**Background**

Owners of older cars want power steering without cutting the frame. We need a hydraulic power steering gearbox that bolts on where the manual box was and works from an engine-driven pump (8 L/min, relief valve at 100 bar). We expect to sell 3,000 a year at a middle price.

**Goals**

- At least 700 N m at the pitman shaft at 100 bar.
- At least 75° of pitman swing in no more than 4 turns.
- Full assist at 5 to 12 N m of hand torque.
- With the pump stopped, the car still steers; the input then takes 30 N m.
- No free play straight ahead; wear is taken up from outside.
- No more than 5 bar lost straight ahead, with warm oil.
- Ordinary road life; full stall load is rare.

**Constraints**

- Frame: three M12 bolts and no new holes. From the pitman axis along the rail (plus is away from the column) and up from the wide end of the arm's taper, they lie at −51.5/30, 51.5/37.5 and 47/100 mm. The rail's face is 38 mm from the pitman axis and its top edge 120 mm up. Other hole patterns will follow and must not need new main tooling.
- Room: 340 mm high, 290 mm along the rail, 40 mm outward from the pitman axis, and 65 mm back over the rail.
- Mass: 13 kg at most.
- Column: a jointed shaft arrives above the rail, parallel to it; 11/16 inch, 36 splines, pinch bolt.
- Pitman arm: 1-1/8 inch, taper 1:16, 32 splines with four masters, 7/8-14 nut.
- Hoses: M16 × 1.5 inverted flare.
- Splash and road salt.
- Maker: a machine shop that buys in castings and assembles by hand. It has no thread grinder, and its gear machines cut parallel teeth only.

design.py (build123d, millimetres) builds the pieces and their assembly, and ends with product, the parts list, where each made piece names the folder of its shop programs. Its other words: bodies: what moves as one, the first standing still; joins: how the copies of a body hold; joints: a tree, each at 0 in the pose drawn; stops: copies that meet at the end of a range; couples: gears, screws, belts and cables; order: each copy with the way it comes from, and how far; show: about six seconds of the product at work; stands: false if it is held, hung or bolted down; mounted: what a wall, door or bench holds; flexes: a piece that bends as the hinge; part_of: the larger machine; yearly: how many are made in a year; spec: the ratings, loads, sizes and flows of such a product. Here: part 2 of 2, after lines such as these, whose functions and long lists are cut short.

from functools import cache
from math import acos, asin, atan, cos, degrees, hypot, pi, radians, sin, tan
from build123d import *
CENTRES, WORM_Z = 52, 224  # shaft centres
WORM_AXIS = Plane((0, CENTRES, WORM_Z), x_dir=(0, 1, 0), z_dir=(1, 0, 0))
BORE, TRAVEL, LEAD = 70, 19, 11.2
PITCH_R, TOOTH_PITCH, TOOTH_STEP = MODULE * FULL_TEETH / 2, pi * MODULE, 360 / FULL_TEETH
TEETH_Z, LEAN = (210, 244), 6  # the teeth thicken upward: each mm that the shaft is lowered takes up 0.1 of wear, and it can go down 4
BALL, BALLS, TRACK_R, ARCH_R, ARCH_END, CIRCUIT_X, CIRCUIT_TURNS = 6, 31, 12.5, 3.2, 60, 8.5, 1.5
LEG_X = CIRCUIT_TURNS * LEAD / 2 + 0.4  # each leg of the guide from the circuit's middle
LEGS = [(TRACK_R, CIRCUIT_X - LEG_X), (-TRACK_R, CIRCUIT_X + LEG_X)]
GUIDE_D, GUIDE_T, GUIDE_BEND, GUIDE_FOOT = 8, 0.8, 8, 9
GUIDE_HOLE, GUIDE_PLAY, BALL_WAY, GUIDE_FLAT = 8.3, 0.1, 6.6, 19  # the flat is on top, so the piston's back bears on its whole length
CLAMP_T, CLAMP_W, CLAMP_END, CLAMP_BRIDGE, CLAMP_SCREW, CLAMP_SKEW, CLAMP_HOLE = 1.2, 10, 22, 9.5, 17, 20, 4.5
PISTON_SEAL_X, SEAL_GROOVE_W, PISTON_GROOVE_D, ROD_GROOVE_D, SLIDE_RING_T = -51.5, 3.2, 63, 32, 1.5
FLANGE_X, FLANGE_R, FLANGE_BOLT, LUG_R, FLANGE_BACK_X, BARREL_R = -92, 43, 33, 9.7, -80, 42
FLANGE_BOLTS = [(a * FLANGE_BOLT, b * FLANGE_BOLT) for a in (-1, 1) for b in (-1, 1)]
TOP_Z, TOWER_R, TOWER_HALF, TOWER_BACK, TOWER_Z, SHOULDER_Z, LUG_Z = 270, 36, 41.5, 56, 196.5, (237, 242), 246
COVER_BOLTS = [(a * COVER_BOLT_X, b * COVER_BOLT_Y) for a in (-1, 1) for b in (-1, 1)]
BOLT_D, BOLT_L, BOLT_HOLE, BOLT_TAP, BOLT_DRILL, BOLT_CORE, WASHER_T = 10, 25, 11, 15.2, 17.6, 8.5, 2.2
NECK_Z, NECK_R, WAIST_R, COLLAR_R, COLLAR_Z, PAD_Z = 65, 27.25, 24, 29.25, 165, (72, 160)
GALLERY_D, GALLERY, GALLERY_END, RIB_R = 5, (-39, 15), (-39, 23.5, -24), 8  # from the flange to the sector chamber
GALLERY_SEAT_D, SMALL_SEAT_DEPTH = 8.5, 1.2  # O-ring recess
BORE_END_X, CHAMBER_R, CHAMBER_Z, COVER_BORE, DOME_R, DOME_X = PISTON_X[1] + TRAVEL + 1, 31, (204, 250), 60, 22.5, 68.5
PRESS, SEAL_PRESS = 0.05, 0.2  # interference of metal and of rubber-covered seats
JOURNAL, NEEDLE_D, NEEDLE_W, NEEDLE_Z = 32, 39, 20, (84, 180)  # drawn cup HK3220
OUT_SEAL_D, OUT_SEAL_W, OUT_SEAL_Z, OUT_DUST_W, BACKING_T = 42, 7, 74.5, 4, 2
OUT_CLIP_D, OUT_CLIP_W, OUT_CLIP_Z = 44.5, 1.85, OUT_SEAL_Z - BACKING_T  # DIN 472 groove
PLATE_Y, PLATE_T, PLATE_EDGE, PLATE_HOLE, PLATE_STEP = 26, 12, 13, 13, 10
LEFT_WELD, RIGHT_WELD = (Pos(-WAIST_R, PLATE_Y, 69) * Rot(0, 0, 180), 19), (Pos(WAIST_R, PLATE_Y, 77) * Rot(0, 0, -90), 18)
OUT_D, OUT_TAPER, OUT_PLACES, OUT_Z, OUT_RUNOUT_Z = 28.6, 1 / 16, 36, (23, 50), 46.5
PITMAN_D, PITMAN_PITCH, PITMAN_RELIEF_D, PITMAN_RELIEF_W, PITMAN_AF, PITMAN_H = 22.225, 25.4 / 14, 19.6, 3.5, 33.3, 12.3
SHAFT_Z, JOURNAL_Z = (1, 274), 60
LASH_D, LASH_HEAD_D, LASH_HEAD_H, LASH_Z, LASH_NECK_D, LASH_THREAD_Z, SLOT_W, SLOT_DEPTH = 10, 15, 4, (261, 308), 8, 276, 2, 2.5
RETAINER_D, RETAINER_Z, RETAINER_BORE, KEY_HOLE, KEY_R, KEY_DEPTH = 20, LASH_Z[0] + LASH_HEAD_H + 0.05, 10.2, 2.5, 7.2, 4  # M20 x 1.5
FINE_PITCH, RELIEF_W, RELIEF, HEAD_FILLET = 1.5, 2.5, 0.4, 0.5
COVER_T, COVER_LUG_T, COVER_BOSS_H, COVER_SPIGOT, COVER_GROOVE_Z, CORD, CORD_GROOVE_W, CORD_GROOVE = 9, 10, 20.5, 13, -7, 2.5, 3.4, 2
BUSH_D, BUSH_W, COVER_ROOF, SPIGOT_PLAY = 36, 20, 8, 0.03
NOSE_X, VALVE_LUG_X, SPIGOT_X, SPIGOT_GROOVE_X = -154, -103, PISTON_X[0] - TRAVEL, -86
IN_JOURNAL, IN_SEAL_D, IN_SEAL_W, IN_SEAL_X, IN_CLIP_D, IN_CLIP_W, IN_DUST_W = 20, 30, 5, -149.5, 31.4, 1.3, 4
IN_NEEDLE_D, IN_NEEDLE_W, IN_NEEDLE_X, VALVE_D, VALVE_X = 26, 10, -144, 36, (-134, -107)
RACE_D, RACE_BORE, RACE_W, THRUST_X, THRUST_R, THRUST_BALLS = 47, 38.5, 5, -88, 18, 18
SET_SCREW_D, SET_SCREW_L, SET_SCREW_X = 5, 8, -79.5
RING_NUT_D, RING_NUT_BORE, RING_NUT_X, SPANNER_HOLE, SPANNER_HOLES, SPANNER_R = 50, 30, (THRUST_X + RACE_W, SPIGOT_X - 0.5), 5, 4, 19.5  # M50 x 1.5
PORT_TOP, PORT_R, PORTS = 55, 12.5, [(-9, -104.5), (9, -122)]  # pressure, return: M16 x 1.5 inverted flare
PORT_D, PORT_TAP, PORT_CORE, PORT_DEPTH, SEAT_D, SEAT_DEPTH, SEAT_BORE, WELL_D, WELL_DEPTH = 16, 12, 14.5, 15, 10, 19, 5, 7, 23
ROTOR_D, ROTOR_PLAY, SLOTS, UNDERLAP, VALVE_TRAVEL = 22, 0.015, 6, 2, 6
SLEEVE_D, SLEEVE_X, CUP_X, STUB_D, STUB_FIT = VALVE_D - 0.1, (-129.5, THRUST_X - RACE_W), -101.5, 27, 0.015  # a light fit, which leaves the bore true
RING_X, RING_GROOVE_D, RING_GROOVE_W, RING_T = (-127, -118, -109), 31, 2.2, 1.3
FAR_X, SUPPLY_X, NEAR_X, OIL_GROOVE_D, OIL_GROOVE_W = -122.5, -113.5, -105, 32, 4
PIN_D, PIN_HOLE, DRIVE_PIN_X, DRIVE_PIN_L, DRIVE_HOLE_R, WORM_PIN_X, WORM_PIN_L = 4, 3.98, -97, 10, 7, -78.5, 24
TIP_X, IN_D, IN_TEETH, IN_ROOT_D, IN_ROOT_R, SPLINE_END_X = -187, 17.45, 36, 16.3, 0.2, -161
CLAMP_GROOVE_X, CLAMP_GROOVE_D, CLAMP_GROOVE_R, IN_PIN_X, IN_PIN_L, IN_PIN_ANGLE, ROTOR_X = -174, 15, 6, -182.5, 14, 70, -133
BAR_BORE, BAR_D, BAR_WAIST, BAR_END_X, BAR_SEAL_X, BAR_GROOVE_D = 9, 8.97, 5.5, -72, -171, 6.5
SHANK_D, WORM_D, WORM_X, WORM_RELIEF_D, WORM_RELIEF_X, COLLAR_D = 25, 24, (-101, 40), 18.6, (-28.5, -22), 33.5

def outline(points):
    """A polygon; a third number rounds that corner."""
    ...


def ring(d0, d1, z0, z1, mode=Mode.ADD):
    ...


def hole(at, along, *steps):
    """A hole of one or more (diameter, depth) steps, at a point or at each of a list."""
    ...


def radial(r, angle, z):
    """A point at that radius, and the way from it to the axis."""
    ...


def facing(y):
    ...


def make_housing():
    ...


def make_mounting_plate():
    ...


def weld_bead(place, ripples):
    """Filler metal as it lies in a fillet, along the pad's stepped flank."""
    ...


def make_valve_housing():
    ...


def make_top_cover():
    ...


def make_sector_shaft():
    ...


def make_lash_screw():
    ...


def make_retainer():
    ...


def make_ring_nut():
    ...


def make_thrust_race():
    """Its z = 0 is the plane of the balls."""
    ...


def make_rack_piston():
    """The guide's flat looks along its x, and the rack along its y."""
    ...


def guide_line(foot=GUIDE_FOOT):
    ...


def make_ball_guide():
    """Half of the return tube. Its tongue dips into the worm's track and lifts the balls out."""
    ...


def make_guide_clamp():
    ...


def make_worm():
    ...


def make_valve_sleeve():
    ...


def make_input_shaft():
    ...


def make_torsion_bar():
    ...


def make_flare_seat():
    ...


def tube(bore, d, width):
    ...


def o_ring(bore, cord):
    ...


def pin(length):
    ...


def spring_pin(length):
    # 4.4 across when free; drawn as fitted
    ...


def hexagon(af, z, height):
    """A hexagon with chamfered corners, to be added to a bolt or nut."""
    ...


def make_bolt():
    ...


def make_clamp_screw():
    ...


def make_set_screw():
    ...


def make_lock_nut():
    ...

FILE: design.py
def make_pitman_nut():
    with BuildPart() as nut:
        add(hexagon(PITMAN_AF, 0, PITMAN_H))
        Hole(PITMAN_D / 2)
    return nut.part

def make_pitman_washer():
    """Its rim is finely ribbed."""
    bore, d, thick, rise, arc, ribs = 22.7, 37.5, 5.6, 5, 350, 120
    section = Plane.XZ * outline([(bore / 2, 0, 0.5), (d / 2, 0, 1.5), (d / 2, thick, 1.5), (bore / 2, thick, 0.5)])
    with BuildPart() as washer:
        add(Solid.sweep(section.face(), Helix(rise * 360 / arc, rise, d / 2, mode=Mode.PRIVATE), is_frenet=True))
        with PolarLocations(d / 2, ribs, arc / ribs / 2, arc):
            Box(0.3, 0.4, 4 * thick, mode=Mode.SUBTRACT)
    return washer.part


def split_ring(bore, d, width, gap):
    with BuildPart() as part:
        ring(bore, d, 0, width)
        Box(d, gap, 4 * width, align=(Align.MIN, Align.CENTER, Align.CENTER), mode=Mode.SUBTRACT)
    return part.part


def shaft_seal(shaft, d, width):
    """Its back is at z = 0; the lip grips the shaft on the oil side."""
    r, d = shaft / 2, d + SEAL_PRESS
    with BuildPart() as seal:
        revolve(Plane.XZ * outline([(r + 0.6, 0), (d / 2, 0), (d / 2, width), (d / 2 - 1.5, width), (d / 2 - 1.5, 1.8), (r + 1.8, 1.8), (r + 1.8, width - 0.3),
                                    (r + 0.4, width - 0.3), (r - 0.4, width - 0.8), (r - 0.4, width - 1.4), (r + 0.6, width / 2)]), Axis.Z)
    return seal.part


def make_port_plug():
    with BuildPart() as plug:
        with BuildSketch():
            RegularPolygon(11.3, 12)
        extrude(amount=6.5, taper=4)
        ring(0, PORT_D, -9, 0)
        hole((0, 0, -9), (0, 0, 1), (11, 13))
    return plug.part


def ball_places():
    """Ball centres in the piston, evenly round the loaded track and back through the guide."""
    loaded = Pos(0, 0, CIRCUIT_X - CIRCUIT_TURNS * LEAD / 2) * Rot(0, 0, 90) * Helix(LEAD, CIRCUIT_TURNS * LEAD, TRACK_R)
    back = GUIDE.location * guide_line(BALL / 2)
    stretches = [loaded, Line(loaded @ 1, back @ 1), back, Line(back @ 0, loaded @ 0)]
    places = []
    for k in range(BALLS):
        s = (k + 0.5) * sum(c.length for c in stretches) / BALLS
        for curve in stretches:
            if 0 <= s < curve.length:
                places.append(curve @ (1 - s / curve.length if curve is back else s / curve.length))
            s -= curve.length
    return places


VALVE = WORM_AXIS.location
GEAR = VALVE * Rot(0, 0, 90 - LEAN)  # the rack leans to match the sector's taper
GUIDE = Plane((0, 0, CIRCUIT_X), x_dir=(0, -TRACK_R, LEG_X), z_dir=(0, LEG_X, TRACK_R))
CLAMP = Plane((GUIDE_FLAT, 0, CIRCUIT_X), x_dir=(0, cos(radians(CLAMP_SKEW)), sin(radians(CLAMP_SKEW))), z_dir=(1, 0, 0)).location
CIRCUIT = [GEAR * Pos(p) for p in ball_places()]


def at(station, frame=Location()):
    return frame * Pos(0, 0, station)


def across(r, angle, station):
    """On the worm's axis: a pin that is pushed in from that side."""
    place, way = radial(r, angle, station)
    return GEAR * Plane(place, z_dir=way).location


if __name__ == "__main__":
    ball, bolt, washer = Sphere(BALL / 2), make_bolt(), split_ring(10.2, 17.5, WASHER_T, 1)
    race, guide, seat, plug, screw = make_thrust_race(), make_ball_guide(), make_flare_seat(), make_port_plug(), make_clamp_screw()
    needles = tube(JOURNAL + 0.04, NEEDLE_D + PRESS, NEEDLE_W)

    bolt_seats = [Pos(x, y, TOP_Z + COVER_LUG_T) * Rot(0, 0, 90) for x, y in COVER_BOLTS] + [VALVE * Pos(*p, VALVE_LUG_X) * Rot(0, 180, 180) for p in FLANGE_BOLTS]
    ports = [VALVE * Pos(side, PORT_TOP, x) * Rot(-90, 0, 0) for side, x in PORTS]
    assembly = Compound(children=[
        Location() * make_housing(),  # Housing-1
        facing(PLATE_Y + PLATE_T).location * make_mounting_plate(),  # Mounting plate-1
        LEFT_WELD[0] * weld_bead(*LEFT_WELD),  # Left weld-1
        RIGHT_WELD[0] * weld_bead(*RIGHT_WELD),  # Right weld-1
        *[at(z) * needles for z in NEEDLE_Z],  # Sector bearing
        at(OUT_SEAL_Z) * shaft_seal(JOURNAL, OUT_SEAL_D, OUT_SEAL_W),  # Output seal-1
        at(OUT_CLIP_Z) * tube(JOURNAL + 0.3, OUT_SEAL_D - 0.1, BACKING_T),  # Backing ring-1
        at(OUT_CLIP_Z - 1.75) * split_ring(36.5, OUT_CLIP_D, 1.75, 8),  # Output circlip-1
        at(NECK_Z + 0.5 + OUT_DUST_W) * Rot(180, 0, 0) * shaft_seal(JOURNAL, OUT_SEAL_D, OUT_DUST_W),  # Output dust seal-1
        Location() * make_sector_shaft(),  # Sector shaft-1
        Location() * make_lash_screw(),  # Lash screw-1
        Location() * make_retainer(),  # Retainer-1
        at(TOP_Z) * make_top_cover(),  # Top cover-1
        at(TOP_Z - COVER_SPIGOT) * tube(JOURNAL + 0.06, BUSH_D + PRESS, BUSH_W),  # Cover bush-1
        at(TOP_Z + COVER_GROOVE_Z) * o_ring(COVER_BORE - 2 * CORD_GROOVE, CORD),  # Cover O-ring-1
        at(TOP_Z + COVER_BOSS_H) * Rot(0, 0, 40) * make_lock_nut(),  # Lock nut-1
        *[place * washer for place in bolt_seats],  # Spring washer
        *[at(WASHER_T, place) * bolt for place in bolt_seats],  # Bolt
        Rot(0, 0, 24) * make_pitman_nut(),  # Pitman nut-1
        at(PITMAN_H) * Rot(0, 0, 100) * make_pitman_washer(),  # Pitman washer-1
        VALVE * make_valve_housing(),  # Valve housing-1
        at(SPIGOT_GROOVE_X, VALVE) * o_ring(BORE - 2 * CORD_GROOVE, CORD),  # Spigot O-ring-1
        VALVE * Pos(*GALLERY, FLANGE_X + SMALL_SEAT_DEPTH / 2) * o_ring(5.5, 1.5),  # Gallery O-ring-1
        *[at(-SEAT_DEPTH, place) * seat for place in ports],  # Flare seat
        *[place * plug for place in ports],  # Port plug
        at(IN_NEEDLE_X, VALVE) * tube(IN_JOURNAL + 0.04, IN_NEEDLE_D + PRESS, IN_NEEDLE_W),  # Input bearing-1
        at(IN_SEAL_X, VALVE) * shaft_seal(IN_JOURNAL, IN_SEAL_D, IN_SEAL_W),  # Input seal-1
        at(IN_SEAL_X - 1.2, VALVE) * split_ring(25.4, IN_CLIP_D, 1.2, 6),  # Input circlip-1
        at(NOSE_X - 1 + IN_DUST_W, VALVE) * Rot(180, 0, 0) * shaft_seal(IN_D, IN_SEAL_D, IN_DUST_W),  # Input dust cap-1
        *[at(THRUST_X, VALVE) * Rot(flip, 0, 0) * race for flip in (180, 0)],  # Thrust race
        *[at(THRUST_X, GEAR) * place * ball for place in PolarLocations(THRUST_R, THRUST_BALLS)],  # Thrust ball
        VALVE * make_ring_nut(),  # Ring nut-1
        VALVE * Pos(RING_NUT_D / 2 + SET_SCREW_L, 0, SET_SCREW_X) * Rot(0, 90, 0) * make_set_screw(),  # Set screw-1
        GEAR * make_worm(),  # Worm-1
        GEAR * make_valve_sleeve(),  # Valve sleeve-1
        *[across(SLEEVE_D / 2 - 0.1, angle, DRIVE_PIN_X) * spring_pin(DRIVE_PIN_L) for angle in (90, 270)],  # Drive pin
        *[at(x, GEAR) * o_ring(RING_GROOVE_D, 1.5) for x in RING_X],  # Sleeve O-ring
        *[at(x - 1.05, GEAR) * tube(VALVE_D - 2 * RING_T, VALVE_D, 2.1) for x in RING_X],  # Sleeve ring
        GEAR * make_torsion_bar(),  # Torsion bar-1
        at(BAR_SEAL_X, GEAR) * o_ring(BAR_GROOVE_D, 1.5),  # Bar O-ring-1
        across(WORM_PIN_L / 2, 90, WORM_PIN_X) * pin(WORM_PIN_L),  # Worm pin-1
        GEAR * make_input_shaft(),  # Input shaft-1
        across(IN_PIN_L / 2, IN_PIN_ANGLE, IN_PIN_X) * pin(IN_PIN_L),  # Input pin-1
        GEAR * make_rack_piston(),  # Rack piston-1
        at(PISTON_SEAL_X, GEAR) * o_ring(PISTON_GROOVE_D, CORD),  # Piston O-ring-1
        at(PISTON_SEAL_X - 1.55, GEAR) * tube(BORE - 2 * SLIDE_RING_T, BORE, 3.1),  # Piston ring-1
        at(PISTON_SEAL_X, GEAR) * o_ring(ROD_GROOVE_D - 2 * CORD, CORD),  # Shank O-ring-1
        at(PISTON_SEAL_X - 1.55, GEAR) * tube(SHANK_D, SHANK_D + 2 * SLIDE_RING_T, 3.1),  # Shank ring-1
        *[place * ball for place in CIRCUIT],  # Ball
        *[GEAR * GUIDE.location * Rot(0, flip, 0) * guide for flip in (0, 180)],  # Ball guide
        GEAR * CLAMP * make_guide_clamp(),  # Guide clamp-1
        *[GEAR * CLAMP * Pos(s * CLAMP_SCREW, 0, CLAMP_T) * screw for s in (1, -1)],  # Clamp screw
    ])


# Order of assembly
UP, DOWN, LEFT, RIGHT, REAR = [0, 0, 1], [0, 0, -1], [-1, 0, 0], [1, 0, 0], [0, 1, 0]
AXIS_POINT, STEEL, RUBBER = [0, CENTRES, WORM_Z], "case-hardening steel 16MnCr5", {"finish": "black rubber", "material": "rubber NBR"}
PTFE = {"finish": "tan plastic", "material": "PTFE", "flexible": True}
CLIP = {"finish": "blackened steel", "material": "spring steel", "flexible": True}
SUPPLY, RETURN = ([x, CENTRES + side, WORM_Z + PORT_TOP - WELL_DEPTH + 1] for side, x in PORTS)
FAR_CHAMBER, NEAR_CHAMBER = [DOME_X - 10, CENTRES, WORM_Z], [SPIGOT_X + 10, CENTRES, WORM_Z + 25]
SWING, LOCK = degrees(TRAVEL / PITCH_R), 360 * TRAVEL / LEAD


def copies(name, count):
    return [f"{name}-{k + 1}" for k in range(count)]


def way(*local):
    """A direction of the worm or piston, in the product."""
    return list((GEAR * Pos(*local)).position - GEAR.position)


def put(names, side, travel):
    return {"put": [names] if isinstance(names, str) else names, "from": side, "travel": travel}


def stretched(*names):
    # PTFE rings are stretched over a cone, or folded, to reach their grooves, and sized there
    return {"put": names, "in_place": "opened"}


def thread(male, d, pitch, start, end):
    return {"male": male, "d": d, "pitch": pitch, "from": start if isinstance(start, list) else [0, 0, start], "to": end if isinstance(end, list) else [0, 0, end]}


def made(folder, material, finish, *threads):
    return {"folder": folder, "material": material, "finish": finish, **({"threads": list(threads)} if threads else {})}


WELDS = ["Left weld-1", "Right weld-1"]
BALL_SPOTS = dict(zip(copies("Ball", BALLS), ball_places()))
GUIDED = [name for name, p in BALL_SPOTS.items() if p.X > GUIDE_FOOT and hypot(p.X, p.Y) > TRACK_R + 1]
TRACKED = [name for name in BALL_SPOTS if name not in GUIDED]
NOSE_FITTINGS = ["Input bearing-1", "Input seal-1", "Input circlip-1", "Input dust cap-1"]


def dropped(k):
    """A thrust ball drops past the worm's collar and rolls down the inner race into its groove, while the worm stands 3 short of its seat."""
    return {"put": [f"Thrust ball-{k + 1}"], "path": [way(*radial(2, 360 * k / THRUST_BALLS, 0)[0]), [20, 0, 0]],
            "aside": {name: [-3, 0, 0] for name in ("Valve housing-1", "Thrust race-1", "Spigot O-ring-1", *copies("Flare seat", 2), *NOSE_FITTINGS)}}


def fed(name):
    """A ball goes down one of the guide's holes, and the turning worm carries it along the track."""
    spot, end = BALL_SPOTS[name], CIRCUIT_X + CIRCUIT_TURNS * LEAD / 2
    if abs(spot.Z - CIRCUIT_X) > end - CIRCUIT_X:
        return put(name, way(1, 0, 0), 30)
    return {"put": [name], "path": [way(0, 0, end - spot.Z), way(BALL / 2, 0, LEGS[1][1] - end), way(30, 0, 0)], "lead": LEAD, "at": AXIS_POINT}


product = {
    "name": "Power steering box",
    "yearly": 3000,
    "pieces": {
        "Housing": made("housing", "ductile iron", "#232325 paint"),
        "Mounting plate": made("mounting_plate", "structural steel S355", "#232325 paint"),
        "Valve housing": made("valve_housing", "ductile iron", "#232325 paint", thread(False, RING_NUT_D, FINE_PITCH, SPIGOT_X, RING_NUT_X[0])),
        "Top cover": made("top_cover", "aluminium A356", "aluminium", thread(False, LASH_D, 1.5, COVER_BOSS_H, COVER_ROOF)),
        "Sector shaft": made("sector_shaft", STEEL, "steel", thread(True, PITMAN_D, PITMAN_PITCH, SHAFT_Z[0], OUT_Z[0] - PITMAN_RELIEF_W),
                             thread(False, RETAINER_D, FINE_PITCH, SHAFT_Z[1], RETAINER_Z + RELIEF_W)),
        "Lash screw": made("lash_screw", "alloy steel 42CrMo4", "blackened steel", thread(True, LASH_D, 1.5, LASH_Z[1], LASH_THREAD_Z)),
        "Retainer": made("retainer", "steel C45", "steel", thread(True, RETAINER_D, FINE_PITCH, RETAINER_Z, SHAFT_Z[1])),
        "Rack piston": made("rack_piston", STEEL, "steel"),
        "Ball guide": made("ball_guide", "steel DC01", "steel"),
        "Guide clamp": made("guide_clamp", "steel DC01", "steel"),
        "Worm": made("worm", STEEL, "steel"),
        "Valve sleeve": made("valve_sleeve", STEEL, "steel"),
        "Input shaft": made("input_shaft", STEEL, "#8a8378 steel"),
        "Torsion bar": made("torsion_bar", "alloy steel 42CrMo4", "steel"),
        "Thrust race": made("thrust_race", "bearing steel 100Cr6", "steel"),
        "Ring nut": made("ring_nut", "steel C45", "steel", thread(True, RING_NUT_D, FINE_PITCH, *RING_NUT_X)),
        "Flare seat": made("flare_seat", "brass C360", "brass"),
        **{f"{side} weld": {"bought": "nickel-iron filler wire ERNiFe-CI", "finish": "#4a4a4e paint", "material": "steel"} for side in ("Left", "Right")},
        "Ball": {"bought": "BALL 6"},  # stocked in grades 0.002 apart; each screw gets the grade that leaves no play
        "Thrust ball": {"bought": "BALL 6"},
        "Bolt": {"bought": "ISO4017 M10x25", "finish": "zinc steel"},
        "Spring washer": {"bought": "spring washer DIN 127 10", "finish": "zinc steel", "material": "spring steel"},
        "Clamp screw": {"bought": "ISO4762 M4x6"},
        "Set screw": {"bought": "ISO4026 M5x8"},
        "Drive pin": {"bought": "spring pin ISO 8752 4x10", "finish": "blackened steel", "material": "spring steel"},
        "Worm pin": {"bought": "ISO2338 4x24"},
        "Input pin": {"bought": "ISO2338 4x14"},
        "Lock nut": {"bought": "sealing flange nut M10, polyamide ring on thread and face", "finish": "blackened steel", "material": "steel", "threads": [thread(False, LASH_D, 1.5, 0, 10)]},
        "Pitman nut": {"bought": "jam nut 7/8-14 UNF", "finish": "zinc steel", "material": "steel", "threads": [thread(False, PITMAN_D, PITMAN_PITCH, 0, PITMAN_H)]},
        "Pitman washer": {"bought": "spring washer 7/8 inch", "finish": "zinc steel", "material": "spring steel"},
        "Port plug": {"bought": "shipping plug M16x1.5", "finish": "#c8242a plastic", "material": "LDPE", "threads": [thread(True, PORT_D, FINE_PITCH, 0, -9)]},
        "Sector bearing": {"bought": "needle roller bearing HK3220", "finish": "steel", "material": "bearing steel 100Cr6", "grams": 40},
        "Input bearing": {"bought": "needle roller bearing HK2010", "finish": "steel", "material": "bearing steel 100Cr6", "grams": 12},
        "Cover bush": {"bought": "wrapped bronze bush 32x36x20", "finish": "bronze", "material": "phosphor bronze"},
        "Output seal": {"bought": "high-pressure shaft seal 32x42x7 NBR", **RUBBER},
        "Output dust seal": {"bought": "wiper seal 32x42x4 NBR", **RUBBER},
        "Input seal": {"bought": "pressure shaft seal 20x30x5 NBR, 10 bar", **RUBBER},
        "Input dust cap": {"bought": "wiper seal 17.5x30x4 CR", **RUBBER, "material": "rubber CR"},  # stands out in the weather
        "Backing ring": {"bought": "support washer 32x42x2", "finish": "steel", "material": "spring steel"},
        "Output circlip": {"bought": "circlip DIN 472 42x1.75", **CLIP},
        "Input circlip": {"bought": "circlip DIN 472 30x1.2", **CLIP},
        "Piston ring": {"bought": "PTFE slide ring 67x70x3.1", **PTFE},
        "Shank ring": {"bought": "PTFE slide ring 25x28x3.1", **PTFE},
        "Sleeve ring": {"bought": "PTFE slide ring 33.4x36x2.1", **PTFE},
        **{f"{name} O-ring": {"bought": f"ORING {size}", **RUBBER} for name, size in dict(
            Cover="56x2.5", Spigot="66x2.5", Gallery="5.5x1.5", Sleeve="31x1.5", Bar="6.5x1.5", Piston="63x2.5", Shank="27x2.5").items()},
    },
    # The thrust balls orbit and the circuit's balls roll round it; the bar twists between its two pins
    "bodies": {
        "frame": ["Housing-1"],
        "worm": ["Worm-1", "Valve sleeve-1", "Worm pin-1", *copies("Drive pin", 2), *copies("Sleeve O-ring", 3), *copies("Sleeve ring", 3)],
        "input": ["Input shaft-1", "Input pin-1", "Torsion bar-1", "Bar O-ring-1"],
        "piston": ["Rack piston-1", "Piston O-ring-1", "Piston ring-1", "Shank O-ring-1", "Shank ring-1", "Guide clamp-1", *copies("Ball guide", 2), *copies("Clamp screw", 2), *BALL_SPOTS],
        "sector": ["Sector shaft-1", "Retainer-1", "Pitman nut-1", "Pitman washer-1"],
    },
    "joins": [
        ["Mounting plate-1", "Housing-1", "weld"],  # a 7 to 10 mm fillet each side of the neck, preheated, with nickel filler, cooled slowly
        *[[name, piece, "weld"] for name in WELDS for piece in ("Mounting plate-1", "Housing-1")],
        *[[name, "Housing-1", "press"] for name in ("Sector bearing-1", "Sector bearing-2", "Output seal-1", "Output dust seal-1")],
        *[[name, "Valve housing-1", "press"] for name in ("Input bearing-1", "Input seal-1", "Input dust cap-1", *copies("Flare seat", 2))],
        ["Cover bush-1", "Top cover-1", "press"],
        # screwed tight, with thread lock
        ["Retainer-1", "Sector shaft-1", "glue"], ["Ring nut-1", "Valve housing-1", "glue"], *[[name, "Rack piston-1", "glue"] for name in copies("Clamp screw", 2)],
        ["Valve sleeve-1", "Worm-1", "press"],
        *[[name, piece, "press"] for name in copies("Drive pin", 2) for piece in ("Valve sleeve-1", "Worm-1")],
        *[["Worm pin-1", piece, "press"] for piece in ("Worm-1", "Torsion bar-1")],
        # this pin keeps the valve's centre: the bar is drilled for it last, through the shaft's hole, with the valve balanced
        *[["Input pin-1", piece, "press"] for piece in ("Input shaft-1", "Torsion bar-1")],
    ],

    # The lash screw also sets the sector shaft, 2 up to 4 down, and the lock nut holds it; taken as set, tight over centre
    "joints": [
        {"name": "steer", "type": "hinge", "on": "frame", "moves": "worm", "at": [THRUST_X, CENTRES, WORM_Z], "axis": RIGHT, "range": [-LOCK, LOCK]},
        {"name": "valve", "type": "hinge", "on": "worm", "moves": "input", "at": [SUPPLY_X, CENTRES, WORM_Z], "axis": RIGHT, "range": [-VALVE_TRAVEL, VALVE_TRAVEL], "flexes": "Torsion bar-1"},
        {"name": "piston", "type": "slide", "on": "frame", "moves": "piston", "at": AXIS_POINT, "axis": RIGHT, "range": [-TRAVEL, TRAVEL]},
        {"name": "sector", "type": "hinge", "on": "frame", "moves": "sector", "at": [0, 0, NEEDLE_Z[1]], "axis": UP, "range": [-SWING, SWING]},
    ],
    "couples": [
        {"follows": "piston", "drive": "steer", "ratio": -LEAD / 360, "between": ["Ball-10", "Worm-1"]},
        {"follows": "sector", "drive": "piston", "ratio": -degrees(1 / PITCH_R), "between": ["Sector shaft-1", "Rack piston-1"]},
    ],
    "stops": [
        {"joint": "piston", "at": -TRAVEL, "between": ["Rack piston-1", "Valve housing-1"]},
        {"joint": "piston", "at": TRAVEL, "between": ["Rack piston-1", "Housing-1"]},
        *[{"joint": "valve", "at": s * VALVE_TRAVEL, "between": ["Input shaft-1", "Worm-1"]} for s in (-1, 1)],
    ],

    "order": [
        {"put": ["Housing-1"]},
        put("Mounting plate-1", REAR, 80), put(WELDS[0], LEFT, 50), put(WELDS[1], RIGHT, 50),
        put("Sector bearing-2", UP, 100), put("Sector bearing-1", DOWN, 50), put("Output seal-1", DOWN, 30),
        put("Backing ring-1", DOWN, 30), put("Output circlip-1", DOWN, 30), put("Output dust seal-1", DOWN, 30), put("Gallery O-ring-1", LEFT, 20),
        {"group": "worm", "steps": [
            {"put": ["Torsion bar-1"]}, put("Bar O-ring-1", LEFT, 30), put("Worm-1", RIGHT, 40), put("Worm pin-1", way(0, 1, 0), 35),
            put("Valve sleeve-1", LEFT, 100), put("Drive pin-1", way(0, 1, 0), 20), put("Drive pin-2", way(0, -1, 0), 20),
            *[put(name, LEFT, 90) for name in copies("Sleeve O-ring", 3)[::-1]], stretched(*copies("Sleeve ring", 3)),
            put("Input shaft-1", LEFT, 100)]},
        {"group": "guide", "steps": [{"put": ["Ball guide-1"]}, *[put(name, way(*-GUIDE.z_dir), 15) for name in GUIDED], put("Ball guide-2", way(*-GUIDE.z_dir), 15)]},  # packed with grease
        {"group": "piston", "steps": [{"put": ["Rack piston-1"]}, put(["Piston O-ring-1", "Shank O-ring-1"], LEFT, 20), stretched("Piston ring-1", "Shank ring-1")]},
        {"group": "valve", "steps": [
            {"put": ["Valve housing-1"]}, put(copies("Flare seat", 2), UP, 30),
            *[put(name, LEFT, 30) for name in NOSE_FITTINGS],
            put("Spigot O-ring-1", RIGHT, 20), put("Thrust race-1", RIGHT, 30), put("@worm", RIGHT, 120),
            *map(dropped, range(THRUST_BALLS)), put("Thrust race-2", RIGHT, 140), put("Ring nut-1", RIGHT, 140),
            put("Set screw-1", REAR, 15),  # once the ring nut is set to a drag of 0.3 N m
            put("Input pin-1", way(*radial(1, IN_PIN_ANGLE, 0)[0]), 25),  # on the flow bench, once the valve is balanced and the hole drilled
            put("@piston", RIGHT, 105), *map(fed, TRACKED),
            put("@guide", way(1, 0, 0), 40), put("Guide clamp-1", way(1, 0, 0), 30), put(copies("Clamp screw", 2), way(1, 0, 0), 30)]},
        put("@valve", LEFT, 150), put(copies("Spring washer", 8)[4:], LEFT, 20), put(copies("Bolt", 8)[4:], LEFT, 35),
        {"group": "sector", "steps": [{"put": ["Sector shaft-1"]}, put("Lash screw-1", UP, 20), put("Retainer-1", UP, 50)]},
        put("@sector", UP, 280),
        {"group": "cover", "steps": [{"put": ["Top cover-1"]}, put("Cover bush-1", DOWN, 30), put("Cover O-ring-1", DOWN, 20)]},
        put("@cover", UP, 60),  # drawn down by turning the lash screw
        put(copies("Spring washer", 4), UP, 20), put(copies("Bolt", 4), UP, 35),
        put("Lock nut-1", UP, 25), put(copies("Port plug", 2), UP, 20),
        put("Pitman washer-1", DOWN, 30), put("Pitman nut-1", DOWN, 20),
    ],
    "show": [
        {"move": {"valve": VALVE_TRAVEL}, "seconds": 0.3}, {"move": {"steer": 600}, "seconds": 1.5},
        {"move": {"valve": -VALVE_TRAVEL}, "seconds": 0.3}, {"move": {"steer": -600}, "seconds": 2.6},
        {"move": {"steer": 0, "valve": 0}, "seconds": 1.5},
    ],
    "spec": {
        "work": [{"drive": "steer", "by": "hand", "out": "sector", "travel": 86}],
        "loads": [{"joint": "sector", "newton_metres": 840}, *[{"in": name, "bar": 100} for name in ("Housing-1", "Valve housing-1")]],
        "flows": [{"of": "oil", "bar": 100, "in": start, "out": end, "open": {"valve": opens * VALVE_TRAVEL}, "shut": {"valve": shuts * VALVE_TRAVEL}}
                  for start, end, opens, shuts in ((SUPPLY, RETURN, 0, 1), (SUPPLY, FAR_CHAMBER, 1, -1), (SUPPLY, NEAR_CHAMBER, -1, 1), (FAR_CHAMBER, RETURN, -1, 1), (NEAR_CHAMBER, RETURN, 1, -1))],
        "size": [264, None, 308], "grams": 11700, "mates": [["Valve housing-1", "M16x1.5"]],
    },
    "stands": False,
    "mounted": ["Mounting plate-1"],
    "part_of": "car steering",
}
